Our dissolution customers still stand at the bench filling vials by hand, some of them through the night. They already have a syringe sampler that pushes liquid from eight flasks through eight 1.6 mm tubes. I want a bench-top collector that takes those eight samples at each sampling time and puts them in the right vials, unattended. It should hold at least 20 sampling times. The vials are the usual 11.6 x 32 mm, 9.8 mm bore, 34 mm high with their pre-slit caps. A needle needs up to 10 N to get through a cap. Samples are 1.2 ml, and nothing may dip into them. Before each sampling the lines get flushed, and each line's surplus must go back to its own flask or to waste, unmixed. All movement for one sampling, flush and return included, should take under 20 s. Then it may sit idle for hours.

Bench space is 700 deep, 260 wide and 400 high, not counting tubes and plugs. One person carries it, so under 15 kg. Vials come out at the front in one go, without tools, and must not go back the wrong way round. Expect drips of dilute acid and buffer, and the odd leaking fitting, which must never reach the mains. It runs on 230 V and 60 W, takes RS-232 and switches four outside valves (24 V, 0.15 A each), both on nine-pin connectors. Tube fittings are flat-bottomed 1/4-28. People reach in, so nothing should press a hand with more than 150 N, as IEC 61010-1 has it.

We'd sell about 150 a year. I'd like it to cost us under €1,800 to build, with no more than €5,000 in tooling. We have a general machine shop and a sheet-metal shop with welding and coating, and we buy from moulders, foundries, printing bureaus, extruders, board assemblers and the motion catalogues.

---

**What one sampling asks for**

Eight caps at 10 N make 80 N, all at once if the samples go in together. The needle must enter the vial but stay above the liquid: 1.2 ml in a 9.8 mm bore stands 1200 / 75.4 = 16 mm deep. With 20 s for all movement, long travel has to be quick while the lift can be slow and strong. Idle hours mean that nothing should need current to stay up.

I lay out 24 rows of eight, 21 mm apart across and 15.8 mm along. x runs forward from the rear face and z up from the bench.

**Choices that set the layout**

| Question | Chosen | Alternative | Why it loses |
|---|---|---|---|
| What travels | Needles, over a fixed rack | Rack, under fixed needles | 20 rows at this pitch need a 312 mm rack and 300 mm of travel: 612 of the 700 allowed, with 88 left for everything else |
| Needles | Eight in a row | One, on three axes | At the same speeds, eight dips of 2 s, 4 s of flush and 9.6 s of travel make 29.6 s |
| Lift screw | 2 mm lead | 10 mm lead | 2π x 0.28 x 0.5 / 0.010 = 88 N even at stall; 93 N is needed, and it can run down |
| Shaft ends | Clamped in seats | Merely supported | Four times the bow |
| Housing | Folded, welded sheet | Moulded or cast | Tools would break the €5,000 limit at 150 a year |
| Guides | Polymer bushings on round shafts | Recirculating rails | Dearer, and their steel balls dislike acid |

The housing is a C: a column 200 mm long at the rear, and an arm over an open throat 196 mm high. With no legs at the front, the rack comes straight out. Piercing the last row lifts the arm with 80 N. At its weakest section, the bend relief at x = 262, two walls 2 mm thick and 86 mm deep carry 80 x 314 / 4930 = 5 MPa.

**Travel: quick and light**

Two 10 mm shafts, 170 mm apart, span 525 mm. An M5 screw pulls each end against the floor of its seat. Built in so, they bow 40 x 525³ / (192 x 193,000 x 483) = 0.32 mm under piercing in mid-span.

A 10 mm lead screw turns at 480 rpm for 80 mm/s. At 0.2 N m and 50% it gives 2π x 0.2 x 0.5 / 0.010 = 63 N, rated 60. A belt could carry this load too, but with screws both drives share one lantern, bearing pair and coupling type.

The nut sits 50 mm above and 50 mm beside the shafts' centre, while the bushings are only 43 mm apart along the shafts. At a friction of 0.2 they take up 2 x 0.2 x √2 x 50/43 = 66% of the thrust. An estimated 7 N of drag therefore asks for 20 N at the nut.

A slotted disc gives ten pulses a turn, one per millimetre, to detect a stall. Rubber buffers end the travel.

**Lift: strong, and locked when off**

The needle line lies 16 mm ahead of the guide rods. Two towers on the needle bar set its bushings 39 mm apart, so friction raises 80 N to 80 x (1 + 2 x 0.2 x 16/39) = 93 N. The motor gives 2π x 0.15 x 0.3 / 0.002 = 141 N at 15 mm/s, rated 140. The 2 mm lead locks itself, so there is no brake.

Caps grip a needle as it leaves. A guide bar hung from the carriage on four rods passes 2 mm above the caps and holds the vials down. Its PTFE liners keep each needle within 1.9 mm of its line and house the parked tips.

**Flushing without mixing**

Behind the rack stands a polypropylene block with eight wells. Each has a funnel, a pre-slit septum and its own return line. The block can shift 2 mm on its screws to meet the needles. Its pressed-in steel sleeves take the clamping, so the plastic doesn't creep under the screws.

**A rack that goes back one way**

Two coned pins, both under the left foot, locate the rack. Turned round, it stands on the pins. It lifts 12 mm and comes out forward. The vials stand on a shelf in holes of a 12 mm acetal plate.

**Keeping leaks from the mains**

Supply and board hang behind a partition with a roof. A seal-welded kerb 15 mm high dams their bay. The wet bay in front of it has three 10 mm drains, one under the inlet fittings. Housing, partition, lid and rear cover are earthed.

**Tubes and cables that never slide**

Eight tubes and the head's two cables roll in one upright loop of 28 mm radius over a drained tray. A level loop takes up the lift. Clips hold the wrap on tray, carriage and needle bar.

**How the pieces are made**

At 150 a year every piece made to drawing but the board is cut, folded, milled or turned. Sheet parts therefore have inside bend radii equal to their thickness, and milled bores are reached from few sides.

| Pieces | Material | Process |
|---|---|---|
| Walls, base, floor, kerb, nose frame, nose panel, lid and tongues, rear cover, port plate | 5052-H32 | Laser, bend and weld where needed, powder coat |
| Rack body, shelf, floor | 5052-H32, 1.5 mm | Laser, bend, weld, powder coat |
| Lining, partition, tray and ends, mast, switch shelf, flags | 5052-H32 | Laser, bend and weld where needed, anodise |
| Shims | 5052-H32, 1 mm | Laser |
| Posts, ledges | 6063-T6 angle | Saw, weld, powder coat |
| Deck, supply carrier | 6061-T6, 3 mm | Laser, ream the deck's pin holes, anodise |
| Bulkhead, front plate, carriage, needle bar, guide bar, nut bracket | 6061-T6 | Mill, anodise |
| Lanterns, stop collars, slotted disc | 6061-T6 | Turn, mill where needed, anodise |
| Tube riser | 6061-T6 | Saw, drill, anodise |
| Shafts, rods; rack pins | Stainless 303 | Turn and grind; turn |
| Vial plate, rack guides | Acetal | Mill |
| Return block; collars | PP | Mill; turn |
| Controller board | FR4 | From a board assembler |

Bought: NEMA 17 steppers, lead screws with nuts, 626 bearings, couplings, bushings, needles, fittings, septa, switches, a 24 V 3.2 A supply, and a fused and filtered mains inlet.

**Assembly and service**

The housing is welded and coated first. Partition, supply, board and lining go in from above. The gantry is built on the bench, lowered onto two ledges and the chin, pushed 5 mm forward and shimmed at the right. Return station, deck and rack follow, then lid, nose and rear cover. Those three covers come off for service. The supply comes out through the rear on its own plate.

**Check against the brief**

- Eight channels, 20 times: met, 24 rows, 192 vials.
- Piercing: met by calculation, 140 N rated against 93; to be confirmed with real caps.
- Needle above the sample: met. The tip stops 22 mm above the vial's foot, which leaves 22 - 16 = 6 mm for the glass bottom and the needle's length tolerance.
- Separate flush returns: met in layout, eight wells and eight lines. Whether the septa seal at the syringes' pressure has to be tested.
- 20 s: to be tested. 768/80 + 90/15 = 15.6 s, before ramps.
- Idle for hours: met, windings off.
- Size: to be checked with the guard. Without it, 627 x 234 x 363 mm over switch, screw heads and dust cap.
- Under 15 kg: to be tested; 12 kg estimated without the guard.
- Vials out at the front, one way round, no tools: met with the head parked. Over the rack, the guide bar is only 2 mm above the caps and the rack can't be lifted off its pins.
- Leaks and acid: to be tested. Stainless 303 and anodised aluminium want splashes wiped off, which nobody does at night. Before release, the shafts, rods, rack pins and travel screw need a more resistant steel, such as 316, or a shield, and the anodised parts that drips can reach need a resistant coat or a shield. Both choices must be proved in the customers' media.
- 230 V, 60 W: to be tested. The valves take 4 x 24 x 0.15 = 14.4 W, and the drives move in turn.
- 1/4-28 fittings: met. RS-232 and the four valve outputs have their nine-pin connectors; to be tested with the board.
- 150 N on a hand: **missed in part**. The travel should stall at 110 N. Below 15 mm of dip the lift current is cut from 1.2 to 0.63 A, and it should stall at 125 N, though a screw better than the 30% reckoned with could take it past 150. Both forces have to be measured and the currents set by them. Above that, and when rising, it can reach about 240 N. Going down, the bars are then still 38 mm apart, but the needle hubs come within 17 mm of the liners; going up, the needle bar closes to 10 mm under the carriage's legs. Before release, a guard that opens without tools must close the throat at the front and both sides, with a switch that cuts the 24 V to both drives as it opens. Its weight, its cost and its fit within the 260 mm have to be worked out.
- €1,800 and €5,000: not costed. Made pieces, bought parts, assembly and tooling have to be priced before release. Two axes, plain bushings, shared drive parts and no moulds serve both limits.

Three things I can't accept where people reach in: the needles are bare while they dip, there is no guard, and the only hard stop is the mains switch at the rear. The guard keeps hands off moving needles, and opening it is a hard stop at the front. But the lift locks where it stops, so a guard opened in mid-dip leaves the tips out of their liners: a warning on it must say to shut it and let the head park before reaching in. The model still lacks the guard, its switch and this warning. The carriage would bind if bushing friction neared 0.3, so that needs an early test with worn bushings, on shafts splashed with buffer, both wet and after hours of drying.

design.py (build123d, millimetres) builds the pieces and their assembly, and ends with product, the parts list, where each made piece names the folder of its shop programs. Its other words: bodies: what moves as one, the first standing still; joins: how the copies of a body hold; joints: a tree, each at 0 in the pose drawn; flexible: thin and springy; stops: copies that meet at the end of a range; couples: gears, screws, belts and cables; cables: drawn only; order: each copy with the way it comes from, and how far; show: about six seconds of the product at work; carries: the load of its use; yearly: how many are made in a year; spec: the ratings, loads, sizes and flows of such a product; drives: what moves each axis; tools: tool points with their payload; unit: two parts of one bought reducer or screw. Part 1 of 3:

FILE: design.py
"""Eight-channel dissolution sample collector: a row of needles travels along a fixed vial rack and dips into it."""
import math

from build123d import *


# Housing. Its sheets share one datum: rear face, centre plane, bench.
SHEET, THIN, FOIL = 2, 1.5, 1  # inside bend radius = thickness
HALF = 112.5
INNER = HALF - SHEET
FOOT_H, FOOT_D, FOOT_X, FOOT_Y = 7, 20, (24, 566), 96
FLOOR_TOP = FOOT_H + SHEET
BASE_TOP, BASE_END, BASE_BEVEL = 42, 606, 11
THROAT_X, THROAT_R = 200, 60
ARM_UNDER, ARM_FLANGE = 238, 12
SEAM, SEAM_GAP, TOP, LID_END = 329, 0.5, 363, 560
NOSE_X, NOSE_UPPER, NOSE_LOWER, CHIN_X = 618, 33, 9, 588
NOSE_WINDOW_Y, NOSE_WINDOW_Z, NOSE_EAR = 99, 262, 10
NOSE_SCREW_Y, NOSE_SCREW_Z, NOSE_MIDDLE_Z, NOSE_SCREW_DOWN = 106, 262, 252, 14.5
REAR_FLANGE, REAR_SCREW_Y, REAR_SCREW_Z = 18, 101, (26, 168, 310)
VENT_L, VENT_W, VENT_PITCH, VENT_COUNT, VENT_Z = 40, 4, 10, 15, (120, 250)
PLATE_SCREW_Z = (248, 321)
TONGUE_L, TONGUE_W, LID_SCREW_X, LID_SCREW_Y = 40, 18, 565, 60
POST, POST_TOP = 10, 270
LEDGE_X, LEDGE_L, SEAT_Z = 44, 20, ARM_UNDER + SHEET  # the gantry stands on two ledges and on the chin
KERB_H, KERB_STILE, KERB_TOP, WEEP_D, WEEP_Y = 15, 8, 230, 10, (-90, 0, 90)  # a leak stands 3 deep at most before the floor drains
CLEAR = {3: 3.4, 4: 4.5, 5: 5.5}
CLINCH_HOLE = {3: 4.2, 4: 5.4}
PITCH = {3: 0.5, 4: 0.7, 5: 0.8, 6: 1}
LEAD_IN = 0.4
FIT, PRESS = 0.04, 0.02  # play of a slip or running fit, taken off the shaft; how far a seat is under the bought part pressed into it

# Ports and connectors
PORT_X, PORT_Z, PORT_PITCH_X, PORT_PITCH_Z = 142.5, 70, 19, 17
PORT_PLATE_W, PORT_PLATE_H, PORT_SCREW_SPAN = 48, 116, 106
PORT_TOP, RETURN_DROP = 40, 33
PORT_WINDOW_W, PORT_WINDOW_H, PORT_WINDOW_UP = 37, 93, 1
UNION_THREAD, UNION_PITCH, UNION_FLAT, UNION_PLAY = 9.53, 1.058, 4.1, 0.1  # 3/8-24 UNF body; its flat lies this far from the axis
UNION_HEAD = 11.5
GROMMET_HOLE = 16
MARKER_D, MARKER_L, BAND_D, BAND_L, BAND_AT, BAND_WAY = 3, 7, 7, 9, (185, -136, 22), (1, 0, -0.2)  # sleeves on the return lines
UNF_D, UNF_PITCH, UNF_CORE, PORT_DEPTH = 6.35, 0.907, 5.5, 8  # flat-bottomed 1/4-28 UNF port; its fittings engage five turns
DSUB_X, DSUB_Z, DSUB_SCREWS = 94, (113, 57), 25  # DE-9, 4-40 jack screws
DSUB_SHELL, DSUB_INSERT, DSUB_WINDOW = (17.1, 7.9, 2.3), (16.3, 7.1, 1.9), (19.6, 10.2, 2.8)  # the window clears a DE-9 plug's shell
INLET_Y, INLET_Z, INLET_W, INLET_H, INLET_SCREWS = 55, 55, 28, 48, 40  # IEC 60320 C14
EARTH_FLOOR, EARTH_BOND, EARTH_COVER, EARTH_LID, EARTH_PARTITION = (60, -25), (60, 15), (0, 40), (0, 343), (-8, 40)
WASHER_T, LUG_T, EARTH_NUT_H = 0.5, 0.8, 3.2

# Rack and deck
CHANNELS, CHANNEL_PITCH, ROWS, ROW_PITCH, VIAL_HOLE, VIAL_MOUTH = 8, 21, 24, 15.8, 12, 12.5  # for 11.6 x 32 vials with pre-slit caps, which vent beside the needle
CHANNEL_Y = [(k - (CHANNELS - 1) / 2) * CHANNEL_PITCH for k in range(CHANNELS)]
ROW_X = [(k - (ROWS - 1) / 2) * ROW_PITCH for k in range(ROWS)]
DECK_T, DECK_END, DECK_HALF, DECK_SCREW_X, DECK_SCREW_Y = 3, 593, 110, (290, 437.5, 585), 104
DECK_TOP = BASE_TOP + DECK_T
RACK_X, RACK_L, RACK_HALF, RACK_H, RACK_FOOT = 394, 384, 90, 92, 18
SLOT_L, SLOT_H, SLOT_PITCH, SLOT_Z = 96, 20, 132, 45
SHELF_Z, RACK_FLOOR_Z = 74, 15.5  # capped vials, 34 high, pass 2 under the guide bar
SHELF_FLANGE = 18  # a flat lap of 15 for 6 mm spot welds; a 16 electrode on its middle clears the shelf by 1
RACK_FLOOR_FLANGE = RACK_FLOOR_Z - 2 * THIN  # it reaches down to the bends of the feet
JIG_HOLE, JIG_X, JIG_Z = 2, 165, 68
VIAL_PLATE_T, VIAL_PLATE_HALF, VIAL_PLATE_R, VIAL_PLATE_EDGE, ACCESS_HOLE = 12, 82, 4, 0.8, 6.5
VIAL_SCREWS = [(i * 11 * ROW_PITCH, j * 3 * CHANNEL_PITCH) for i in (-1, 0, 1) for j in (-1, 1)]
PIN_D, PIN_L, PIN_X, PIN_Y, PIN_CONE, PIN_TIP = 6, 14, 181, 80, 7, 2  # the cone finds its hole from 2 away
PIN_SHANK = PIN_D + PRESS  # the pin is as far over its size as the deck's hole is under it
BACKSTOP_D, BACKSTOP_L, BACKSTOP_GAP, RACK_FLOOR_BACK = 8, 25, 0.5, 3  # two sleeves on the base stop the rack's feet over the pins
GUIDE_X, GUIDE_L, GUIDE_W, GUIDE_H, GUIDE_SCREWS = 251, 52, 12, 17, 32
GUIDE_Y = RACK_HALF + 0.5 + GUIDE_W / 2
PLUNGER_X, PLUNGER_Z, DETENT = 7, 9, 2.5

# Column
LINING_X, LINING_HALF, LINING_TOP, LINING_FOOT = 157, 102.5, 236, 20
LINING_SCREW_X, LINING_SCREW_Y, DRAIN_Y, DRAIN_Z = 170, 70, -60, 62
SPACER_L, SPACER_Y, SPACER_Z = 45, 93, 200
PARTITION_X, PARTITION_HALF = LINING_X - SPACER_L, 109.5  # its wet face
PARTITION_SCREW_X, PARTITION_SCREW_Y, LIP_HALF, LIP_TOP, LIP_SCREW_Y, LIP_SCREW_Z = 122, 70, 35, 256, 20, 248
RIM_TOP = 245  # the roof's lip runs from wall to wall under the shafts, and rises to its screws between them
ROOF_SEAL, ROOF_SEAL_L, ROOF_SEAL_SQUEEZE = 5, 46, 1.4  # a strip on each wall closes the gap beside the roof
BOARD_SIZE, BOARD_T, BOARD_Y, BOARD_Z, STANDOFF_L = 100, 1.6, -45, 175, 8
BOARD_HOLES = [(x, y) for x in (-45, 0, 45) for y in (-45, 45)]
PLUGS = {"power": (2, -25, -43), "travel motor": (4, -33.5, 43), "home": (3, -21, 43), "stall": (3, -9.7, 43),
         "lift motor": (4, 15, 43), "top": (3, 32, 43), "valves": (6, 14, -43), "serial": (5, 32.5, -43)}  # ways, x, y
PLUG_H = 9.8
SUPPLY_Y, SUPPLY_Z, SUPPLY_W, SUPPLY_L, SUPPLY_H, SUPPLY_SCREWS, TERMINAL_PITCH = 58.5, 144, 97, 99, 30, 55, 9.5
CARRIER_W, CARRIER_L, CARRIER_T, CARRIER_SCREWS, HEAD_ROOM = 56, 130, 3, 116, 7
BLOCK_FRONT, BLOCK_HALF, BLOCK_TOP, BLOCK_H, BLOCK_SCREW_Y = 198, 81, 143, 35, 42  # 4 behind the rack, which tips as its front is lifted
# The block is set to the head, by up to 2 across and 2 in height: its screws clamp two wide steel sleeves, and the plastic bears none of their pull.
BLOCK_PLAY, BLOCK_SUNK, SLEEVE_D, SLEEVE_PRESS, BLOCK_WASHER_D, BLOCK_WASHER_T = 2, 4.5, 10, 0.1, 12, 1.6
BLOCK_SUNK_D, SLEEVE_BORE, SLEEVE_L = BLOCK_WASHER_D + 2 * BLOCK_PLAY, 4 + 2 * BLOCK_PLAY, BLOCK_FRONT - BLOCK_SUNK - LINING_X - THIN
# In priming, a needle's eye lies 5.2 under the septum, and 2.2 with the shortest needle (-2.5) seated 0.5 high.
SEAL_D, SEAL_FREE, SEAL_H, SEAL_DEPTH = 5, 3, 2.5, 8.5  # the septum is squeezed by a sixth
WELL_D, WELL_DEPTH, PORT_BORE = 2.5, 24, 1  # the well ends 3 under the longest needle at the lift's stop; the tube bottoms on the port's floor, round the bore
COLLAR_RELIEF, COLLAR_TAP = 1.5, 7  # finger-tight on its shoulder; septum, needle drag and pressure pull with 20 N
COLLAR_D, COLLAR_H, COLLAR_RIM_D, COLLAR_RIM_H, COLLAR_THREAD, COLLAR_NOSE_D, FUNNEL_D, FUNNEL_ANGLE = 10, 10.5, 12, 2.5, 6, 4.8, 7, 60

# Travel axis
SHAFT_D, SHAFT_Y, SHAFT_Z, SHAFT_SEAT, SHAFT_SCREW, SHAFT_TAP = 10, 85, 252, 5, 5, 15
BULKHEAD_X, BULKHEAD_T, FRONT_X, FRONT_T, PLATE_ABOVE = 55, 10, 590, 8, 77
PLATE_BELOW = SHAFT_Z - SEAT_Z
PLATE_LEAD_IN, SHIM_T, SHIM_W = 3, FOIL, BULKHEAD_T  # the end plates bear on the left wall; shims, chosen to suit, close the gap at the right
PLATE_EDGES = (-INNER, INNER - SHIM_T)
BULKHEAD_FACE = BULKHEAD_X + BULKHEAD_T
SHAFT_L = FRONT_X - BULKHEAD_FACE + 2 * SHAFT_SEAT
LEAD_Y, LEAD_RISE, LEAD_D, TRAVEL_LEAD, LIFT_LEAD = 50, 50, 10, 10, 2
LEAD_Z = SHAFT_Z + LEAD_RISE
TRAVEL, LIFT = (-3, 387), (-32, 3)  # from buffer to buffer
PRIME_DIP, FILL_DIP = -30, -15  # through the return station's septa; through a vial's cap, with the tip still above 1.5 ml of sample
CABLE_HOLE, CABLE_HOLES = 10, [(-80, 62), (88, 48)]
BUFFER_BORE, BUFFER_D, BUFFER_L = 9.6, 18, 4

FRAME, MOTOR_HOLES, PILOT_D, MOTOR_SHAFT = 42, 31, 22, 5  # NEMA 17
LANTERN_D, LANTERN_L, LANTERN_SUNK, SPIGOT_D, SPIGOT_L = 54, 38, 2, 26, 12
BEARING_D, BEARING_BORE, BEARING_W = 19, 6, 6  # 626
KEEPER_SPAN, KEEPER_D, KEEPER_T = 25.5, 9, 0.8  # two wide washers keep the nose bearing in its seat
LIP_D, LIP_Z, LIP_T, GROOVE_D, GROOVE_W = 16, 3, 2, 20, 1.1  # DIN 472 groove
WINDOW_L, WINDOW_W, WINDOW_Z, TIE_HOLE = 24, 12, 23, 3.5
SHOULDER_Z = LIP_Z - 2 * BEARING_W
STUB_D, STUB_Z, COUPLING_Z, COUPLING_L, END_FLOAT = 4, 20, 10.5, 25, 1  # the M6 lock nut passes over the stub
NUT_D, NUT_L, NUT_FLANGE, NUT_HOLES = 15, 20, 4, 23
MOTOR_PATTERN = [(i * MOTOR_HOLES / 2, j * MOTOR_HOLES / 2) for i in (-1, 1) for j in (-1, 1)]
LANTERN_X = BULKHEAD_FACE - LANTERN_SUNK + LANTERN_L
STOP_D, STOP_L = 16, 8
DISC_X, DISC_D, DISC_T, DISC_SLOTS, DISC_SLOT_W, DISC_SLOT_R = 120, 36, 1.5, 10, 4, 14.5
SWITCH_HOLES, SWITCH_BASE, SWITCH_W = 19, 2.5, 6.4
SWITCH_SHELF_Z, SWITCH_SHELF_L, SWITCH_SHELF_Y, SWITCH_SHELF_DROP = 279, 69, (38, 98), 18
SWITCH_SHELF_FLANGE, SWITCH_SHELF_SCREWS = 34, [(8, -11), (26, -11)]
HOME_X, HOME_Y = 124, 82

# Head. Its x sizes count from the line of the rods.
ROD_X, NEEDLE_AHEAD = 176, 16
NEEDLE_X = ROD_X + NEEDLE_AHEAD
CARRIAGE_REAR, CARRIAGE_FRONT, CARRIAGE_HALF, LEG_INNER, LEG_BELOW = -36, 22, 96, 76, 10
BRIDGE_UNDER, BRIDGE_TOP = 16, 28
GUIDE_ROD_D, GUIDE_ROD_Y, TIE_ROD_D, TIE_ROD_Y, ROD_SEAT, ROD_FOOT = 6, 63, 5, 42, 6, 2
RODS = [(d, s * y) for d, y in ((GUIDE_ROD_D, GUIDE_ROD_Y), (TIE_ROD_D, TIE_ROD_Y)) for s in (-1, 1)]
SHAFT_BUSH, ROD_BUSH, BUSH_FLANGE = (12, 15, 18), (8, 8, 12), 1  # outside, length, flange
NOTCH_X, NOTCH_Y, NOTCH_R = -9, (-37.5, -21), 3.5  # the tube riser passes the bridge without touching it
BRACKET_X, BRACKET_T, BRACKET_W, BRACKET_H, BRACKET_SCREWS = -28, 12, 24, 39, 14
TOP_SWITCH_X, TOP_SWITCH_Y = -7.5, 28
FLAG_FOOT, FLAG_W, FLAG_SCREWS, FLAG_SCREW_Y, TOP_FLAG_X, HOME_FLAG_X = 11, 14, 7, 6.5, -3.5, -28
MAST_X, MAST_Y, MAST_W, MAST_T, MAST_H, MAST_FOOT, MAST_SHELF, MAST_SCREW_Y = -28, -72, 15, 3, 65, 20, 22, 14
STRAP_Z, STRAP_W, STRAP_T, STRAP_OUT, STRAP_ROOM = 32, 2.5, 1, 6.6, 3.6  # the cable tie and the room inside it
BAR_Z, BAR_REAR, BAR_STEP, BAR_FRONT, BAR_HALF, BAR_H, LEDGE_H = 214, -11, 9, 23, 84, 18, 12
ADAPTER_THREAD, NEEDLE_D, NEEDLE_L, NEEDLE_BEVEL, HUB_END = 4.5, 1.2, 38, 17, 20  # luer lock, 6% taper; ISO 7864 short bevel
END_SCREW_X, END_SCREW_Z, END_SCREW_TAP = 3, 6, 9.5
GUIDE_BAR_Z, GUIDE_BAR_T, GUIDE_BAR_REAR, GUIDE_BAR_FRONT, GUIDE_BAR_HALF = 155, 6, -8, 27, 99  # parked, it ends 3.5 short of the first vials
GUIDE_BAR_BEVEL, BEVEL_ANGLE = 5, 30  # the bevel under its front edge turns a rising cap aside
LINER_BORE, LINER_D, LINER_FLANGE, LINER_PRESS = 5, 7, 9, 0.1  # a parked tip and its drop hang free, 1.9 from a PTFE wall
ROD_L = SHAFT_Z + BRIDGE_UNDER + ROD_SEAT - (GUIDE_BAR_Z + GUIDE_BAR_T - ROD_FOOT)
BRIDGE_Z = SHAFT_Z + BRIDGE_TOP

ROD_BUFFER_BORE, ROD_BUFFER_D, ROD_BUFFER_L = 5.7, 12, 3
ROD_BUFFER_Z = SHAFT_Z + BRIDGE_UNDER - ROD_BUFFER_L
STOP_SCREW_D, STOP_SCREW_L, STOP_SCREW_THREAD, STOP_SCREW_TAP, STOP_SCREW_HOLE = 4, 50, 7, 8, 5
STOP_SCREWS = [(-7.5, s * 67.5) for s in (-1, 1)]
STOP_RING_BORE, STOP_RING_D, STOP_RING_L, STOP_SEAT_D = 3.8, 8, 3, 9
LIFT_SCREW_END = BAR_Z + BAR_H - NUT_L + LIFT[0] - 2 * LIFT_LEAD
TOWER_W, TOWER_LUG, TOWER_WEB = 16, 10, 6.5  # two towers behind the guide rods set the bushings 39 apart
TOWER_H = ROD_BUFFER_Z - LIFT[1] - BUSH_FLANGE - BAR_Z
STOP_SEAT = BRIDGE_Z - (BAR_Z + LIFT[0] + TOWER_H + STOP_SCREW_L - STOP_RING_L)

# Tube loops. The wrapped bundle is clamped on the tray, on the carriage's mast and on the needle bar's riser.
# An upright loop rolls with the travel, a level one flexes with the lift, and no tube slides.
TRAY_Z, TRAY_Y, TRAY_LIP, TRAY_END, TRAY_SCREW_Y, TRAY_SCREW_UP = 288, (-109, -75), 14, 19, (-95, -85), 12
LANE_Y, UPRUN_X, ROLL_X, TUBE_BEND, CLIP_X = -98, 122, 352, 28, (180, 340)
TRAY_GAP, TRAY_PIN_D, TRAY_PIN_L = 3, 4, 18  # the tray is screwed to the bulkhead and its front end slides on two dowel pins, so the shafts alone space the plates
TRAY_FRONT = FRONT_X - TRAY_GAP
TRAY_SLOT_X, TRAY_SLOT_L, TRAY_SLOT_W = 145, 40, 10
TRAY_DRAIN_X, TRAY_DRAIN_Y, TRAY_DRAIN_D = 118.5, -99, 8  # over the wet bay, and clear of the shaft
CLIP_BORE, RISER_CLIP_BORE, CLIP_WALL, CLIP_REACH = 9.5, 6.4, 1, 10  # each clip closes its wrap by about 0.5
CLIP_RISE, CLIP_Y = CLIP_BORE / 2 + CLIP_WALL, LANE_Y + CLIP_REACH
RISER_X, RISER_Y, RISER_W, RISER_T, RISER_H, RISER_CLIP_Z, RISER_TAP = 2, -25, 14, 6, 88, (42, 82), 8.5
RISER_CLIP_X = NEEDLE_AHEAD - CLIP_REACH - RISER_X
DROP_Y = RISER_Y - RISER_T / 2 - RISER_CLIP_BORE / 2 - CLIP_WALL
LOWER_RUN, UPPER_RUN = TRAY_Z + THIN + CLIP_RISE, BRIDGE_Z + MAST_H + CLIP_RISE
TUBE_D, TUBE_NUT_L = 1.6, 19

UP, DOWN, FORE, AFT, RIGHT, LEFT = (0, 0, 1), (0, 0, -1), (1, 0, 0), (-1, 0, 0), (0, 1, 0), (0, -1, 0)
SIDES = (-1, 1)
ON_FLOOR = (Align.CENTER, Align.CENTER, Align.MIN)
HANGING = (Align.CENTER, Align.CENTER, Align.MAX)
SLANT = math.sqrt(0.5)


def at(x, y, z, normal=UP, across=None):
    """A place whose z points along normal."""
    return Location(Plane((x, y, z), across or (RIGHT if abs(normal[0]) > 0.5 else FORE), normal))


def outline(plane, corners):
    """A closed outline through (u, v) or (u, v, radius) corners."""
    with BuildSketch() as sketch:
        with BuildLine():
            Polyline(*[c[:2] for c in corners], close=True)
        make_face()
        for u, v, radius in (c for c in corners if len(c) > 2):
            fillet(sketch.vertices().sort_by_distance((u, v, 0))[0], radius)
    return plane * sketch.sketch


def folded(plane, points, t):
    """The section of a bent sheet that lies t to the left of the line through points."""
    ways = [(Vector(b) - Vector(a)).normalized() for a, b in zip(points, points[1:])]
    near, far = [], []
    for point, a, b in zip(points, ways[:1] + ways, ways + ways[-1:]):
        mitre = Vector(-a.Y - b.Y, a.X + b.X) / (1 + a.dot(b))
        turn = a.cross(b).Z * t
        radii = [(), ()] if abs(turn) < 1e-6 else [(2 * abs(t),), (abs(t),)] if turn > 0 else [(abs(t),), (2 * abs(t),)]
        near.append((*point, *radii[0]))
        far.append((point[0] + t * mitre.X, point[1] + t * mitre.Y, *radii[1]))
    return outline(plane, near + far[::-1])


def holes(places, d, depth, mouth=0.0):
    """Holes in the part being built, with a chamfered mouth if one is given."""
    with Locations(*places):
        Cylinder(d / 2, depth, align=HANGING, mode=Mode.SUBTRACT)
        if mouth:
            Cone(d / 2, d / 2 + mouth, mouth, align=HANGING, mode=Mode.SUBTRACT)


def tapped(places, d, depth):
    """Blind tapped holes, drilled three pitches deeper."""
    holes(places, d, depth)
    holes(places, d - PITCH[d], depth + 3 * PITCH[d])


def block(x, y, z, mode=Mode.ADD):
    """A box between the limits x, y and z in the part being built."""
    with Locations((sum(x) / 2, sum(y) / 2, sum(z) / 2)):
        Box(abs(x[1] - x[0]), abs(y[1] - y[0]), abs(z[1] - z[0]), mode=mode)


def turned(profile):
    """A solid of revolution about z through (radius, z) corners."""
    with BuildPart() as part:
        revolve(outline(Plane.XZ, profile), Axis.Z)
    return part.part


def d_shape(plane, length, width, radius):
    """The outline of a D connector, long along the plane's y."""
    lean = width * math.tan(math.radians(10))
    return outline(plane, [(-width / 2, -length / 2, radius), (width / 2, lean - length / 2, radius),
                           (width / 2, length / 2 - lean, radius), (-width / 2, length / 2, radius)])


def nose_screws(out):
    """The nose panel's screw places, out from the nose frame's face."""
    x, z = NOSE_X - NOSE_UPPER + NOSE_SCREW_DOWN + out * SLANT, TOP - NOSE_SCREW_DOWN + out * SLANT
    return ([at(NOSE_X + out, s * NOSE_SCREW_Y, NOSE_SCREW_Z, FORE) for s in SIDES] + [at(NOSE_X + out, 0, NOSE_MIDDLE_Z, FORE)]
            + [at(x, s * NOSE_SCREW_Y, z, (SLANT, 0, SLANT)) for s in SIDES])


PLATE_SCREWS = [(x, z) for x in (BULKHEAD_X + BULKHEAD_T / 2, FRONT_X + FRONT_T / 2) for z in PLATE_SCREW_Z]
LID_SIDE_Z, LID_REAR_Z = SEAM + SEAM_GAP + TONGUE_W / 2, SEAM - TONGUE_W / 2
DECK_SCREWS = [(x, s * DECK_SCREW_Y) for x in DECK_SCREW_X for s in SIDES]
GUIDE_SCREW_PLACES = [(GUIDE_X + i * GUIDE_SCREWS / 2, s * GUIDE_Y) for i in SIDES for s in SIDES]
LINING_SCREWS = [(LINING_SCREW_X, s * LINING_SCREW_Y) for s in SIDES]
BLOCK_SCREWS = [(s * BLOCK_SCREW_Y, BLOCK_TOP - BLOCK_H / 2) for s in SIDES]
PORTS = [(i * PORT_PITCH_X / 2, PORT_TOP - k * PORT_PITCH_Z) for i in SIDES for k in range(CHANNELS // 2)]
PINS = [(s * PIN_X, -PIN_Y) for s in SIDES]  # both under the left foot, so that the rack seats one way round only
BACKSTOPS = [(RACK_X - RACK_L / 2 - BACKSTOP_GAP - BACKSTOP_D / 2, s * PIN_Y) for s in SIDES]
PLATE_OUTLINE = [(PLATE_EDGES[0] + PLATE_LEAD_IN, -PLATE_BELOW), (PLATE_EDGES[1] - PLATE_LEAD_IN, -PLATE_BELOW), (PLATE_EDGES[1], PLATE_LEAD_IN - PLATE_BELOW),
                 (PLATE_EDGES[1], PLATE_ABOVE), (PLATE_EDGES[0], PLATE_ABOVE), (PLATE_EDGES[0], PLATE_LEAD_IN - PLATE_BELOW)]
RISER_HOLES = [(RISER_X + s * FLAG_SCREWS / 2, RISER_Y) for s in SIDES]
SHELF_SWITCH_HOLES = [(DISC_X + s * SWITCH_HOLES / 2, LEAD_Y) for s in SIDES] + [(HOME_X, HOME_Y + s * SWITCH_HOLES / 2) for s in SIDES]
TOP_SWITCH_HOLES = [(TOP_SWITCH_X, TOP_SWITCH_Y + s * SWITCH_HOLES / 2) for s in SIDES]
FLAG_HOLES = [(s * FLAG_SCREWS / 2, FLAG_SCREW_Y) for s in SIDES]
TOP_FLAG_HOLES = [(TOP_FLAG_X + x, TOP_SWITCH_Y - FOIL / 2 + y) for x, y in FLAG_HOLES]
HOME_FLAG_HOLES = [(HOME_FLAG_X + x, HOME_Y - FOIL / 2 + y) for x, y in FLAG_HOLES]
MAST_HOLES = [(MAST_X + s * FLAG_SCREWS / 2, MAST_Y + MAST_SCREW_Y) for s in SIDES]
BRACKET_HOLES = [(BRACKET_X, LEAD_Y + s * BRACKET_SCREWS / 2) for s in SIDES]
TRAY_HOLES = [(y, TRAY_Z + TRAY_SCREW_UP - SHAFT_Z) for y in TRAY_SCREW_Y]
KEEPER_HOLES = [(LEAD_Y + s * KEEPER_SPAN / 2, LEAD_RISE) for s in SIDES]
BULKHEAD_HOLES = (TRAY_HOLES + [(s * LIP_SCREW_Y, LIP_SCREW_Z - SHAFT_Z) for s in SIDES]
                  + [(SWITCH_SHELF_Y[0] + y, SWITCH_SHELF_Z + z - SHAFT_Z) for y, z in SWITCH_SHELF_SCREWS])


# ---- Housing

def wall(side):
    """A C-shaped side wall with a flange under the arm and one at the rear."""
    y, bend = side * HALF, 2 * SHEET
    rear, start, end = SHEET + bend, THROAT_X + THROAT_R + bend, CHIN_X - SHEET
    notch = ARM_UNDER + bend + 1  # a bend relief at each end of the arm's flange
    with BuildPart() as part:
        extrude(outline(Plane.XZ.offset(-y), [
            (rear, FOOT_H), (BASE_END, FOOT_H), (BASE_END, BASE_TOP - BASE_BEVEL, bend), (BASE_END - BASE_BEVEL, BASE_TOP, bend),
            (THROAT_X, BASE_TOP, THROAT_R), (THROAT_X, ARM_UNDER, THROAT_R),
            (start - SHEET, ARM_UNDER), (start - SHEET, notch), (CHIN_X, notch), (CHIN_X, ARM_UNDER),
            (NOSE_X - NOSE_LOWER, ARM_UNDER, bend), (NOSE_X, ARM_UNDER + NOSE_LOWER, bend), (NOSE_X, TOP - NOSE_UPPER, bend),
            (NOSE_X - NOSE_UPPER, TOP, bend), (LID_END, TOP), (LID_END, SEAM), (rear, SEAM)]), SHEET, dir=(0, -side, 0))
        extrude(folded(Plane.YZ.offset(start), [(y, notch), (y, ARM_UNDER), (y - side * ARM_FLANGE, ARM_UNDER)], -side * SHEET), end - start, dir=FORE)
        extrude(folded(Plane.XY.offset(FOOT_H), [(rear + 1, y), (SHEET, y), (SHEET, y - side * REAR_FLANGE)], side * SHEET), SEAM - FOOT_H, dir=UP)
        holes([at(x, y, z, (0, side, 0)) for x, z in PLATE_SCREWS + [(LID_SCREW_X, LID_SIDE_Z)]], CLEAR[4], SHEET)
        holes([at(SHEET, side * REAR_SCREW_Y, z, AFT) for z in REAR_SCREW_Z], CLINCH_HOLE[3], SHEET)
    return part.part


def make_left_wall():
    with BuildPart() as part:
        add(wall(-1))
        with BuildSketch(Plane.XZ.offset(HALF)):
            with Locations((PORT_X, PORT_Z + PORT_WINDOW_UP)):
                RectangleRounded(PORT_WINDOW_W, PORT_WINDOW_H, 2)
        extrude(amount=-SHEET, mode=Mode.SUBTRACT)
        holes([at(PORT_X, -HALF, PORT_Z + s * PORT_SCREW_SPAN / 2, LEFT) for s in SIDES], CLINCH_HOLE[3], SHEET)
        for z in DSUB_Z:
            extrude(d_shape(Plane((DSUB_X, -HALF, z), FORE, LEFT), *DSUB_WINDOW), SHEET, dir=RIGHT, mode=Mode.SUBTRACT)
            holes([at(DSUB_X, -HALF, z + s * DSUB_SCREWS / 2, LEFT) for s in SIDES], 3.1, SHEET)
    return part.part


def make_right_wall():
    return wall(1)


def make_base():
    with BuildPart() as part:
        extrude(folded(Plane.XZ, [(LINING_X, FLOOR_TOP), (LINING_X, BASE_TOP), (BASE_END - BASE_BEVEL, BASE_TOP),
                                  (BASE_END, BASE_TOP - BASE_BEVEL), (BASE_END, FOOT_H)], -SHEET), INNER, both=True)
        holes([at(x, y, BASE_TOP) for x, y in DECK_SCREWS + GUIDE_SCREW_PLACES + LINING_SCREWS], CLINCH_HOLE[3], SHEET)
        holes([at(x, y, BASE_TOP) for x, y in BACKSTOPS], CLINCH_HOLE[4], SHEET)
    return part.part


def make_floor():
    with BuildPart() as part:
        block((3 * SHEET, BASE_END - SHEET), (-INNER, INNER), (FOOT_H, FLOOR_TOP))
        holes([at(PARTITION_SCREW_X, s * PARTITION_SCREW_Y, FLOOR_TOP) for s in SIDES], CLINCH_HOLE[3], SHEET)
        holes([at(*EARTH_FLOOR, FLOOR_TOP), at(*EARTH_BOND, FLOOR_TOP)], 4, SHEET)
        holes([at(PORT_X, y, FLOOR_TOP) for y in WEEP_Y] + [at(RACK_X, 0, FLOOR_TOP)], WEEP_D, SHEET)  # drains
    return part.part


def make_kerb():
    """Seal-welded to floor and walls behind the partition: its sill dams the mains bay, and its stiles cover the partition's edges."""
    inner, high = INNER - KERB_STILE, KERB_TOP - FLOOR_TOP
    with BuildPart() as part:
        extrude(outline(Plane.XY, [(-INNER, 0), (INNER, 0), (INNER, high), (inner, high), (inner, KERB_H, 5),
                                   (-inner, KERB_H, 5), (-inner, high), (-INNER, high)]), SHEET, dir=UP)
    return part.part


def make_nose_frame():
    """The chin, and two ears that carry the nose panel."""
    chin = [(CHIN_X, ARM_UNDER), (NOSE_X - NOSE_LOWER, ARM_UNDER), (NOSE_X, ARM_UNDER + NOSE_LOWER)]
    with BuildPart() as part:
        extrude(folded(Plane.XZ, chin + [(NOSE_X, TOP - NOSE_UPPER), (NOSE_X - NOSE_UPPER + NOSE_EAR, TOP - NOSE_EAR)], SHEET), INNER, both=True)
        block((CHIN_X, NOSE_X), (-NOSE_WINDOW_Y, NOSE_WINDOW_Y), (NOSE_WINDOW_Z, TOP), Mode.SUBTRACT)
        holes(nose_screws(0), CLINCH_HOLE[3], SHEET)
    return part.part


def make_nose_panel():
    front = [(NOSE_X, ARM_UNDER + NOSE_LOWER), (NOSE_X, TOP - NOSE_UPPER)]
    corner = NOSE_X - NOSE_UPPER + SHEET
    with BuildPart() as part:
        extrude(folded(Plane.XZ, front + [(corner + 1.5, TOP - SHEET - 1.5)], -SHEET), HALF, both=True)
        extrude(folded(Plane.XZ, [(corner + 1.5, TOP - SHEET - 1.5), (corner, TOP - SHEET), (LID_END, TOP - SHEET)], -SHEET), INNER - 0.3, both=True)
        holes(nose_screws(SHEET), CLEAR[3], SHEET)
    return part.part


def make_lid():
    hem, relief = SEAM + SEAM_GAP, 3 * SHEET
    with BuildPart() as part:
        extrude(folded(Plane.YZ.offset(relief), [(-HALF, hem), (-HALF, TOP), (HALF, TOP), (HALF, hem)], -SHEET), LID_END - SEAM_GAP - relief, dir=FORE)
        extrude(folded(Plane.XZ, [(0, hem), (0, TOP), (relief, TOP)], -SHEET), HALF - relief, both=True)
        for side in SIDES:  # the skirts close the rear corners
            block((0, relief), (side * INNER, side * HALF), (hem, TOP - relief))
        block((0, SHEET), (SEAM_GAP - INNER, INNER - SEAM_GAP), (hem, TOP - relief))
        holes([at(0, *EARTH_LID, AFT)], 4, SHEET)
    return part.part


def make_lid_tongue():
    with BuildPart() as part:
        with BuildSketch():
            with Locations(((TONGUE_W - TONGUE_L) / 2, 0)):
                RectangleRounded(TONGUE_L, TONGUE_W, 3)
            Circle(CLINCH_HOLE[4] / 2, mode=Mode.SUBTRACT)
        extrude(amount=SHEET)
    return part.part


def make_rear_cover():
    with BuildPart() as part:
        block((0, SHEET), (-HALF, HALF), (FOOT_H, SEAM))
        with BuildSketch(Plane.YZ):
            with Locations(*[(0, z) for z in VENT_Z]), GridLocations(VENT_PITCH, 0, VENT_COUNT, 1):
                SlotOverall(VENT_L, VENT_W, rotation=90)
            with Locations((INLET_Y, INLET_Z)):
                RectangleRounded(INLET_W + 0.4, INLET_H + 0.4, 2)
        extrude(amount=SHEET, mode=Mode.SUBTRACT)
        holes([at(0, s * REAR_SCREW_Y, z, AFT) for s in SIDES for z in REAR_SCREW_Z], CLEAR[3], SHEET)
        holes([at(0, s * LID_SCREW_Y, LID_REAR_Z, AFT) for s in SIDES], CLEAR[4], SHEET)
        holes([at(0, INLET_Y + s * INLET_SCREWS / 2, INLET_Z, AFT) for s in SIDES], CLINCH_HOLE[3], SHEET)
        holes([at(0, *EARTH_COVER, AFT)], 4, SHEET)
    return part.part


def angle(length):
    with BuildPart() as part:
        extrude(outline(Plane.XY, [(0, 0), (POST, 0), (POST, SHEET), (SHEET, SHEET), (SHEET, POST), (0, POST)]), length, dir=UP)
    return part.part


def make_post():
    """Stiffens the throat."""
    return angle(POST_TOP - BASE_TOP)


def make_ledge():
    """Carries the bulkhead at the height of its screws."""
    return angle(LEDGE_L)


def union_section(play):
    """An inlet union's body, whose flat keeps it from turning in the plate."""
    with BuildSketch() as sketch:
        Circle(UNION_THREAD / 2 + play)
        with Locations((UNION_FLAT + play, 0)):
            Rectangle(UNION_THREAD, UNION_THREAD, align=(Align.MIN, Align.CENTER), mode=Mode.SUBTRACT)
    return sketch.sketch


def make_port_plate():
    with BuildPart() as part:
        with BuildSketch():
            RectangleRounded(PORT_PLATE_W, PORT_PLATE_H, 1)
            with Locations(*PORTS):
                add(union_section(UNION_PLAY), mode=Mode.SUBTRACT)
            with Locations((0, -RETURN_DROP)):
                Circle(GROMMET_HOLE / 2, mode=Mode.SUBTRACT)
            with GridLocations(0, PORT_SCREW_SPAN, 1, 2):
                Circle(CLEAR[3] / 2, mode=Mode.SUBTRACT)
        extrude(amount=THIN)
    return part.part


def make_lining():
    front, relief = THROAT_X - SHEET - 0.5, 3 * THIN
    with BuildPart() as part:
        extrude(folded(Plane.XY.offset(BASE_TOP + relief), [(front, -LINING_HALF), (LINING_X, -LINING_HALF), (LINING_X, LINING_HALF), (front, LINING_HALF)], -THIN),
                LINING_TOP - BASE_TOP - relief, dir=UP)
        extrude(folded(Plane.XZ, [(LINING_X, BASE_TOP + relief), (LINING_X, BASE_TOP), (LINING_X + LINING_FOOT, BASE_TOP)], THIN), LINING_HALF - relief, both=True)
        holes([at(x, y, BASE_TOP, DOWN) for x, y in LINING_SCREWS], CLEAR[3], THIN)
        holes([at(LINING_X, s * SPACER_Y, SPACER_Z, AFT) for s in SIDES], CLEAR[4], THIN)
        holes([at(LINING_X, y, z, AFT) for y, z in BLOCK_SCREWS], CLINCH_HOLE[4], THIN)
        holes([at(LINING_X, DRAIN_Y, DRAIN_Z, AFT)], GROMMET_HOLE, THIN)
    return part.part


def make_partition():
    """Walls the supply and the board off from the wet parts, and roofs them; the roof drains over its front edge only."""
    dry, roof = PARTITION_X - THIN, LINING_TOP - THIN
    with BuildPart() as part:
        extrude(folded(Plane.XZ, [(dry + LINING_FOOT, FLOOR_TOP), (dry, FLOOR_TOP), (dry, roof), (BULKHEAD_FACE, roof), (BULKHEAD_FACE, RIM_TOP)], -THIN),
                PARTITION_HALF, both=True)
        block((BULKHEAD_FACE, BULKHEAD_FACE + THIN), (-LIP_HALF, LIP_HALF), (RIM_TOP, LIP_TOP))
        holes([at(PARTITION_SCREW_X, s * PARTITION_SCREW_Y, FLOOR_TOP, DOWN) for s in SIDES], CLEAR[3], THIN)
        holes([at(BULKHEAD_FACE, s * LIP_SCREW_Y, LIP_SCREW_Z, AFT) for s in SIDES], CLINCH_HOLE[3], THIN)
        holes([at(dry, BOARD_Y - x, BOARD_Z + y, AFT) for x, y in BOARD_HOLES], CLINCH_HOLE[3], THIN)
        holes([at(dry, SUPPLY_Y, SUPPLY_Z + s * SUPPLY_SCREWS / 2, AFT) for s in SIDES], HEAD_ROOM, THIN)
        holes([at(dry, SUPPLY_Y, SUPPLY_Z + s * CARRIER_SCREWS / 2, AFT) for s in SIDES], CLINCH_HOLE[3], THIN)
        holes([at(dry, s * SPACER_Y, SPACER_Z, AFT) for s in SIDES], CLEAR[4], THIN)
        holes([at(dry, *EARTH_PARTITION, AFT)], 4, THIN)
    return part.part


def make_supply_carrier():
    """Lets the supply come out through the rear, and keeps its screws to the 3 mm that its case allows."""
    with BuildPart() as part:
        with BuildSketch():
            RectangleRounded(CARRIER_W, CARRIER_L, 3)
            with Locations(*[(0, s * span / 2) for span in (SUPPLY_SCREWS, CARRIER_SCREWS) for s in SIDES]):
                Circle(CLEAR[3] / 2, mode=Mode.SUBTRACT)
        extrude(amount=CARRIER_T)
    return part.part


def make_controller_board():
    with BuildPart() as part:
        with BuildSketch():
            Rectangle(BOARD_SIZE, BOARD_SIZE)
            with Locations(*BOARD_HOLES):
                Circle(1.6, mode=Mode.SUBTRACT)
        extrude(amount=BOARD_T)
    return part.part


# ---- Deck and rack, about the rack's middle

def make_deck():
    with BuildPart() as part:
        with BuildSketch():
            with Locations(((DECK_END - RACK_X - RACK_L / 2) / 2, 0)):
                RectangleRounded(DECK_END - RACK_X + RACK_L / 2, 2 * DECK_HALF, 1)
            with Locations(*[(x - RACK_X, y) for x, y in DECK_SCREWS]):
                SlotOverall(5.4, CLEAR[3], rotation=90, mode=Mode.SUBTRACT)
            with Locations(*[(x - RACK_X, y) for x, y in GUIDE_SCREW_PLACES]):
                Circle(2.75, mode=Mode.SUBTRACT)
            with Locations(*PINS):
                Circle((PIN_D - PRESS) / 2, mode=Mode.SUBTRACT)
        extrude(amount=DECK_T)
    return part.part


def make_rack_pin():
    r = PIN_SHANK / 2
    return turned([(0, 0), (r - LEAD_IN, 0), (r, LEAD_IN), (r, PIN_L - PIN_CONE), (PIN_TIP / 2, PIN_L), (0, PIN_L)])


def make_rack_body():
    foot = RACK_HALF - RACK_FOOT
    with BuildPart() as part:
        extrude(folded(Plane.YZ, [(-foot, 0), (-RACK_HALF, 0), (-RACK_HALF, RACK_H), (RACK_HALF, RACK_H), (RACK_HALF, 0), (foot, 0)], -THIN), RACK_L / 2, both=True)
        with BuildSketch(Plane.XY.offset(RACK_H)):
            with GridLocations(ROW_PITCH, CHANNEL_PITCH, ROWS, CHANNELS):
                Circle(VIAL_MOUTH / 2)
            with Locations(*VIAL_SCREWS):
                Circle(ACCESS_HOLE / 2)
        extrude(amount=-THIN, mode=Mode.SUBTRACT)
        with BuildSketch(Plane.XZ):
            with Locations((0, SLOT_Z)), GridLocations(SLOT_PITCH, 0, 3, 1):
                SlotOverall(SLOT_L, SLOT_H)
            with Locations((-JIG_X, JIG_Z), (JIG_X, JIG_Z)):
                Circle(JIG_HOLE / 2)
            with Locations((GUIDE_X + PLUNGER_X - RACK_X, PLUNGER_Z)):
                Circle(DETENT / 2)
        extrude(amount=RACK_HALF, both=True, mode=Mode.SUBTRACT)
        with BuildSketch():
            with Locations(PINS[0]):
                Circle((PIN_D + 0.2) / 2)
            with Locations(PINS[1]):
                SlotOverall(PIN_D + 3, PIN_D + 0.2)
        extrude(amount=THIN, mode=Mode.SUBTRACT)
    return part.part


def rack_channel(flange):
    """A flanged sheet that spans the rack's walls; its top is z = 0."""
    half = RACK_HALF - THIN
    return folded(Plane.YZ, [(-half, -flange), (-half, 0), (half, 0), (half, -flange)], -THIN)


def make_rack_shelf():
    with BuildPart() as part:
        extrude(rack_channel(SHELF_FLANGE), RACK_L / 2, both=True)
        holes([at(x, y, 0) for x, y in VIAL_SCREWS], CLINCH_HOLE[3], THIN)
        holes([at(s * JIG_X, RACK_HALF, JIG_Z - SHELF_Z, RIGHT) for s in SIDES], JIG_HOLE, 2 * RACK_HALF)
    return part.part


def make_rack_floor():
    """Set back at the rear, so that only the rack's feet meet the backstops."""
    with BuildPart() as part:
        extrude(Pos(RACK_L / 2, 0, 0) * rack_channel(RACK_FLOOR_FLANGE), RACK_L - RACK_FLOOR_BACK, dir=AFT)
    return part.part


def make_vial_plate():
    with BuildPart() as part:
        with BuildSketch():
            RectangleRounded(RACK_L, 2 * VIAL_PLATE_HALF, VIAL_PLATE_R)
            with GridLocations(ROW_PITCH, CHANNEL_PITCH, ROWS, CHANNELS):
                Circle(VIAL_HOLE / 2, mode=Mode.SUBTRACT)
            with Locations(*VIAL_SCREWS):
                Circle(CLEAR[3] / 2, mode=Mode.SUBTRACT)
        extrude(amount=VIAL_PLATE_T)
        chamfer(part.faces().sort_by(Axis.Z)[-1].outer_wire().edges(), VIAL_PLATE_EDGE)
    return part.part


def make_rack_guide():
    """Leads the rack onto its pins and carries a ball plunger."""
    with BuildPart() as part:
        with BuildSketch():
            RectangleRounded(GUIDE_L, GUIDE_W, 3)
        extrude(amount=GUIDE_H)
        holes([at(s * GUIDE_SCREWS / 2, 0, GUIDE_H) for s in SIDES], CLEAR[3], GUIDE_H)
        holes([at(PLUNGER_X, GUIDE_W / 2, PLUNGER_Z, RIGHT)], 6, GUIDE_W)
    return part.part


# ---- Return station, about the top of the needle line

def make_return_block():
    rear, front = LINING_X + THIN - NEEDLE_X, BLOCK_FRONT - NEEDLE_X
    screws = [at(front, y, z - BLOCK_TOP, FORE) for y, z in BLOCK_SCREWS]
    tops, bottoms = [at(0, y, 0) for y in CHANNEL_Y], [at(0, y, -BLOCK_H, DOWN) for y in CHANNEL_Y]
    with BuildPart() as part:
        block((rear, front), (-BLOCK_HALF, BLOCK_HALF), (-BLOCK_H, 0))
        holes(tops, PORT_BORE, BLOCK_H)
        holes(tops, WELL_D, WELL_DEPTH)
        holes(tops, SEAL_D, SEAL_DEPTH)
        holes(tops, COLLAR_THREAD, COLLAR_TAP)
        holes(bottoms, UNF_CORE, PORT_DEPTH)
        holes(bottoms, UNF_D, PORT_DEPTH - 1.5)
        holes(screws, BLOCK_SUNK_D, BLOCK_SUNK)
        holes([place * Pos(0, 0, -BLOCK_SUNK) for place in screws], SLEEVE_D - SLEEVE_PRESS, SLEEVE_L, LEAD_IN)
    return part.part


def make_return_collar():
    """Funnels a needle into its well and squeezes the septum that seals on it."""
    r, neck, nose, tip = COLLAR_THREAD / 2, COLLAR_THREAD / 2 - 0.75, COLLAR_NOSE_D / 2, SEAL_H - SEAL_DEPTH
    rim, funnel = COLLAR_H - COLLAR_RIM_H, (FUNNEL_D - WELL_D) / 2 / math.tan(math.radians(FUNNEL_ANGLE / 2))
    return turned([(WELL_D / 2, tip), (nose, tip), (r, tip + r - nose), (r, -COLLAR_RELIEF), (neck, -COLLAR_RELIEF), (neck, 0),
                   (COLLAR_D / 2, 0), (COLLAR_D / 2, rim), (COLLAR_RIM_D / 2, rim), (COLLAR_RIM_D / 2, COLLAR_H),
                   (FUNNEL_D / 2, COLLAR_H), (WELL_D / 2, COLLAR_H - funnel)])


# ---- Gantry, about the line midway between the shafts

def end_plate(thickness):
    """A shim narrower than the housing, with a lead-in at its lower corners."""
    with BuildPart() as part:
        extrude(outline(Plane.YZ, PLATE_OUTLINE), thickness, dir=FORE)
        tapped([at(thickness / 2, y, z - SHAFT_Z, (0, s, 0)) for s, y in zip(SIDES, PLATE_EDGES) for z in PLATE_SCREW_Z], 4, 11.5)
        holes([at(0, s * SHAFT_Y, 0, AFT) for s in SIDES], CLEAR[SHAFT_SCREW], thickness)
    return part.part


def make_shim():
    """Stands on the same seat as its end plate, which brings its holes into line."""
    with BuildPart() as part:
        with BuildSketch():
            RectangleRounded(SHIM_W, PLATE_BELOW + PLATE_ABOVE, 2, align=(Align.CENTER, Align.MIN))
            with Locations(*[(0, z - SEAT_Z) for z in PLATE_SCREW_Z]):
                Circle(CLEAR[5] / 2, mode=Mode.SUBTRACT)
        extrude(amount=SHIM_T)
    return part.part


def make_bulkhead():
    with BuildPart() as part:
        add(end_plate(BULKHEAD_T))
        with BuildSketch(Plane.YZ.offset(BULKHEAD_T)):
            with Locations((LEAD_Y, LEAD_RISE)):
                RectangleRounded(FRAME + 0.2, FRAME + 0.2, 4)
        extrude(amount=-LANTERN_SUNK, mode=Mode.SUBTRACT)
        holes([at(0, LEAD_Y, LEAD_RISE, AFT)], PILOT_D, BULKHEAD_T, LEAD_IN)
        holes([at(0, y, z, AFT) for y, z in BULKHEAD_HOLES + [(LEAD_Y + y, LEAD_RISE + z) for y, z in MOTOR_PATTERN]], CLEAR[3], BULKHEAD_T)
        holes([at(BULKHEAD_T, s * SHAFT_Y, 0, FORE) for s in SIDES], SHAFT_D, SHAFT_SEAT, LEAD_IN)
        for x, way in ((0, AFT), (BULKHEAD_T, FORE)):
            holes([at(x, y, z, way) for y, z in CABLE_HOLES], CABLE_HOLE, BULKHEAD_T, LEAD_IN)
    return part.part


def make_front_plate():
    with BuildPart() as part:
        add(end_plate(FRONT_T))
        holes([at(0, s * SHAFT_Y, 0, AFT) for s in SIDES], SHAFT_D, SHAFT_SEAT, LEAD_IN)
        holes([at(0, LEAD_Y, LEAD_RISE, AFT)], BEARING_D, BEARING_W, LEAD_IN)
        holes([at(0, LEAD_Y, LEAD_RISE, AFT)], LIP_D, FRONT_T)
        holes([at(0, y, z, AFT) for y, z in TRAY_HOLES], TRAY_PIN_D - PRESS, FRONT_T, LEAD_IN)
        holes([at(0, y, z, AFT) for y, z in KEEPER_HOLES], 3, FRONT_T)
    return part.part


def rod(d, length):
    with BuildPart() as part:
        Cylinder((d - FIT) / 2, length, align=ON_FLOOR)
        chamfer(part.edges().filter_by(GeomType.CIRCLE), LEAD_IN)
    return part.part


def make_travel_shaft():
    with BuildPart() as part:
        add(rod(SHAFT_D, SHAFT_L))
        tapped([at(0, 0, 0, DOWN), at(0, 0, SHAFT_L)], SHAFT_SCREW, SHAFT_TAP)
    return part.part


def head_rod(d):
    with BuildPart() as part:
        add(rod(d, ROD_L))
        tapped([at(0, 0, 0, DOWN), at(0, 0, ROD_L)], 3, 7.5)
    return part.part

def make_guide_rod():
    return head_rod(GUIDE_ROD_D)


def make_tie_rod():
    return head_rod(TIE_ROD_D)


def make_lantern():
    """Holds a lead screw's two bearings in line with its motor; the window reaches the coupling."""
    spigot, seat, groove, c = (SPIGOT_D - FIT) / 2, BEARING_D / 2, SHOULDER_Z - GROOVE_W, LEAD_IN
    with BuildPart() as part:
        add(turned([(seat + c, -SPIGOT_L), (spigot - c, -SPIGOT_L), (spigot, c - SPIGOT_L), (spigot, 0), (LANTERN_D / 2, 0), (LANTERN_D / 2, LANTERN_L),
                    (PILOT_D / 2 + c, LANTERN_L), (PILOT_D / 2, LANTERN_L - c), (PILOT_D / 2, LIP_Z + LIP_T), (LIP_D / 2, LIP_Z + LIP_T), (LIP_D / 2, LIP_Z),
                    (seat, LIP_Z), (seat, SHOULDER_Z), (GROOVE_D / 2, SHOULDER_Z), (GROOVE_D / 2, groove), (seat, groove), (seat, c - SPIGOT_L)]))
        Box(FRAME, FRAME, 2 * LANTERN_L, mode=Mode.INTERSECT)
        holes([at(x, y, LANTERN_L) for x, y in MOTOR_PATTERN], TIE_HOLE, LANTERN_L)
        with BuildSketch(Plane.YZ):
            with Locations((0, WINDOW_Z)):
                SlotOverall(WINDOW_L, WINDOW_W, rotation=90)
        extrude(amount=FRAME / 2, mode=Mode.SUBTRACT)
    return part.part


def make_stop_collar():
    with BuildPart() as part:
        Cylinder(STOP_D / 2, STOP_L, align=ON_FLOOR)
        holes([at(0, 0, STOP_L), at(0, 0, 0, DOWN)], SHAFT_D, STOP_L, LEAD_IN)
        holes([at(STOP_D / 2, 0, STOP_L / 2, FORE)], 3, STOP_D / 2)
    return part.part


def make_slotted_disc():
    with BuildPart() as part:
        with BuildSketch():
            Circle(DISC_D / 2)
            with PolarLocations(DISC_D / 2, DISC_SLOTS):
                SlotCenterToCenter(DISC_D - 2 * DISC_SLOT_R, DISC_SLOT_W, mode=Mode.SUBTRACT)
        extrude(amount=DISC_T)
        Cylinder(STOP_D / 2, DISC_T + STOP_L, align=ON_FLOOR)
        holes([at(0, 0, DISC_T + STOP_L)], LEAD_D, DISC_T + STOP_L, LEAD_IN)
        holes([at(STOP_D / 2, 0, DISC_T + STOP_L / 2, FORE)], 3, STOP_D / 2)
    return part.part


def make_switch_shelf():
    y0, step = SWITCH_SHELF_Y[0], 3 * THIN
    with BuildPart() as part:
        block((step, SWITCH_SHELF_L), (0, SWITCH_SHELF_Y[1] - y0), (-THIN, 0))
        extrude(folded(Plane.XZ, [(0, -SWITCH_SHELF_DROP), (0, 0), (step, 0)], -THIN), SWITCH_SHELF_FLANGE, dir=RIGHT)
        holes([at(0, y, z, AFT) for y, z in SWITCH_SHELF_SCREWS], CLINCH_HOLE[3], THIN)
        holes([at(x - BULKHEAD_FACE, y - y0, 0) for x, y in SHELF_SWITCH_HOLES], CLINCH_HOLE[3], THIN)
    return part.part


def make_loop_tray():
    """A gutter under the rolling loop. Its ends are welded shut, and it drains into the wet bay."""
    (y0, y1), length = TRAY_Y, TRAY_FRONT - BULKHEAD_FACE - 2 * THIN
    with BuildPart() as part:
        extrude(folded(Plane.YZ.offset(THIN), [(y0, TRAY_LIP), (y0, 0), (y1, 0), (y1, TRAY_LIP)], THIN), length, dir=FORE)
        holes([at(x - BULKHEAD_FACE, CLIP_Y, THIN) for x in CLIP_X], CLINCH_HOLE[3], THIN)
        holes([at(TRAY_DRAIN_X - BULKHEAD_FACE, TRAY_DRAIN_Y, THIN)], TRAY_DRAIN_D, THIN)
        with BuildSketch():  # the tubes come up through here
            with Locations((TRAY_SLOT_X - BULKHEAD_FACE, LANE_Y)):
                SlotOverall(TRAY_SLOT_L, TRAY_SLOT_W)
        extrude(amount=THIN, mode=Mode.SUBTRACT)
    return part.part


def make_tray_end():
    (y0, y1), r = TRAY_Y, 2 * THIN
    with BuildPart() as part:
        extrude(outline(Plane.XY, [(y0, 0, r), (y1, 0, r), (y1, TRAY_END, r), (y0, TRAY_END, r)]), THIN, dir=UP)
        holes([at(y, TRAY_SCREW_UP, THIN) for y in TRAY_SCREW_Y], CLINCH_HOLE[3], THIN)
    return part.part


# ---- Head, about the lift screw

def make_carriage():
    with BuildPart() as part:
        block((CARRIAGE_REAR, CARRIAGE_FRONT), (-CARRIAGE_HALF, CARRIAGE_HALF), (-LEG_BELOW, BRIDGE_TOP))
        block((CARRIAGE_REAR, CARRIAGE_FRONT), (-LEG_INNER, LEG_INNER), (-LEG_BELOW, BRIDGE_UNDER), Mode.SUBTRACT)
        for x, way in ((CARRIAGE_REAR, AFT), (CARRIAGE_FRONT, FORE)):
            holes([at(x, s * SHAFT_Y, 0, way) for s in SIDES], SHAFT_BUSH[0] - PRESS, CARRIAGE_FRONT - CARRIAGE_REAR, LEAD_IN)
        bridge = BRIDGE_TOP - BRIDGE_UNDER
        holes([at(0, 0, BRIDGE_TOP)], SPIGOT_D, bridge, LEAD_IN)
        holes([at(x, y, BRIDGE_TOP) for x, y in MOTOR_PATTERN + [(0, y) for d, y in RODS]], CLEAR[3], bridge)
        holes([at(x, y, BRIDGE_UNDER, DOWN) for x, y in MOTOR_PATTERN], 6, 4)
        for d, y in RODS:
            holes([at(0, y, BRIDGE_UNDER, DOWN)], d, ROD_SEAT, LEAD_IN)
        holes([at(x, y, BRIDGE_TOP) for x, y in BRACKET_HOLES], CLEAR[4], bridge)
        holes([at(x, y, BRIDGE_TOP) for x, y in STOP_SCREWS], STOP_SCREW_HOLE, bridge)
        holes([at(x, y, BRIDGE_TOP) for x, y in STOP_SCREWS], STOP_SEAT_D, STOP_SEAT, LEAD_IN)
        holes([at(x, y, BRIDGE_TOP) for x, y in TOP_SWITCH_HOLES + MAST_HOLES], 3, bridge)
        tapped([at(x, y, BRIDGE_TOP) for x, y in HOME_FLAG_HOLES], 3, 8)
        extrude(outline(Plane.XY.offset(BRIDGE_TOP), [(NOTCH_X, NOTCH_Y[0], NOTCH_R), (CARRIAGE_FRONT, NOTCH_Y[0]), (CARRIAGE_FRONT, NOTCH_Y[1]),
                                                      (NOTCH_X, NOTCH_Y[1], NOTCH_R)]), bridge, dir=DOWN, mode=Mode.SUBTRACT)
    return part.part


def make_nut_bracket():
    rise = LEAD_RISE - BRIDGE_TOP
    with BuildPart() as part:
        Box(BRACKET_T, BRACKET_W, BRACKET_H, align=ON_FLOOR)
        holes([at(-BRACKET_T / 2, 0, rise, AFT)], NUT_D, BRACKET_T, LEAD_IN)
        holes([at(-BRACKET_T / 2, 0, rise + s * NUT_HOLES / 2, AFT) for s in SIDES], 3, BRACKET_T)
        tapped([at(0, s * BRACKET_SCREWS / 2, 0, DOWN) for s in SIDES], 4, 9.5)
    return part.part


def make_needle_bar():
    with BuildPart() as part:
        block((BAR_REAR, BAR_FRONT), (-BAR_HALF, BAR_HALF), (0, BAR_H))
        block((BAR_STEP, BAR_FRONT), (-BAR_HALF, BAR_HALF), (LEDGE_H, BAR_H), Mode.SUBTRACT)
        for side in SIDES:  # a tower, open at the front between its bushings
            y = (side * GUIDE_ROD_Y - TOWER_W / 2, side * GUIDE_ROD_Y + TOWER_W / 2)
            block((BAR_REAR, BAR_STEP), y, (BAR_H, TOWER_H))
            block((BAR_REAR + TOWER_WEB, BAR_STEP), y, (BAR_H, TOWER_H - TOWER_LUG), Mode.SUBTRACT)
        holes([at(NEEDLE_AHEAD, y, LEDGE_H) for y in CHANNEL_Y], UNF_D, LEDGE_H)
        for z, way in ((0, DOWN), (TOWER_H, UP)):
            holes([at(0, s * GUIDE_ROD_Y, z, way) for s in SIDES], ROD_BUSH[0] - PRESS, TOWER_H, LEAD_IN)
        holes([at(0, s * TIE_ROD_Y, BAR_H) for s in SIDES], TIE_ROD_D + 1, BAR_H)
        holes([at(0, 0, BAR_H)], NUT_D, BAR_H, LEAD_IN)
        holes([at(0, s * NUT_HOLES / 2, 0, DOWN) for s in SIDES], CLEAR[3], BAR_H)
        holes([at(0, s * NUT_HOLES / 2, 0, DOWN) for s in SIDES], 6, 3)
        holes([at(x, y, BAR_H) for x, y in RISER_HOLES], CLEAR[3], BAR_H)
        tapped([at(x, y, BAR_H) for x, y in TOP_FLAG_HOLES], 3, 8)
        tapped([at(x, y, TOWER_H) for x, y in STOP_SCREWS], 3, STOP_SCREW_TAP)
        tapped([at(END_SCREW_X, s * BAR_HALF, END_SCREW_Z, (0, s, 0)) for s in SIDES], 4, END_SCREW_TAP)
    return part.part


def make_tube_riser():
    """Stands on the needle bar, and holds the tubes clear of the bridge and still above their ferrules."""
    with BuildPart() as part:
        Box(RISER_W, RISER_T, RISER_H, align=ON_FLOOR)
        tapped([at(x - RISER_X, 0, 0, DOWN) for x, y in RISER_HOLES], 3, RISER_TAP)
        holes([at(RISER_CLIP_X, -RISER_T / 2, z, LEFT) for z in RISER_CLIP_Z], 3, RISER_T)
    return part.part
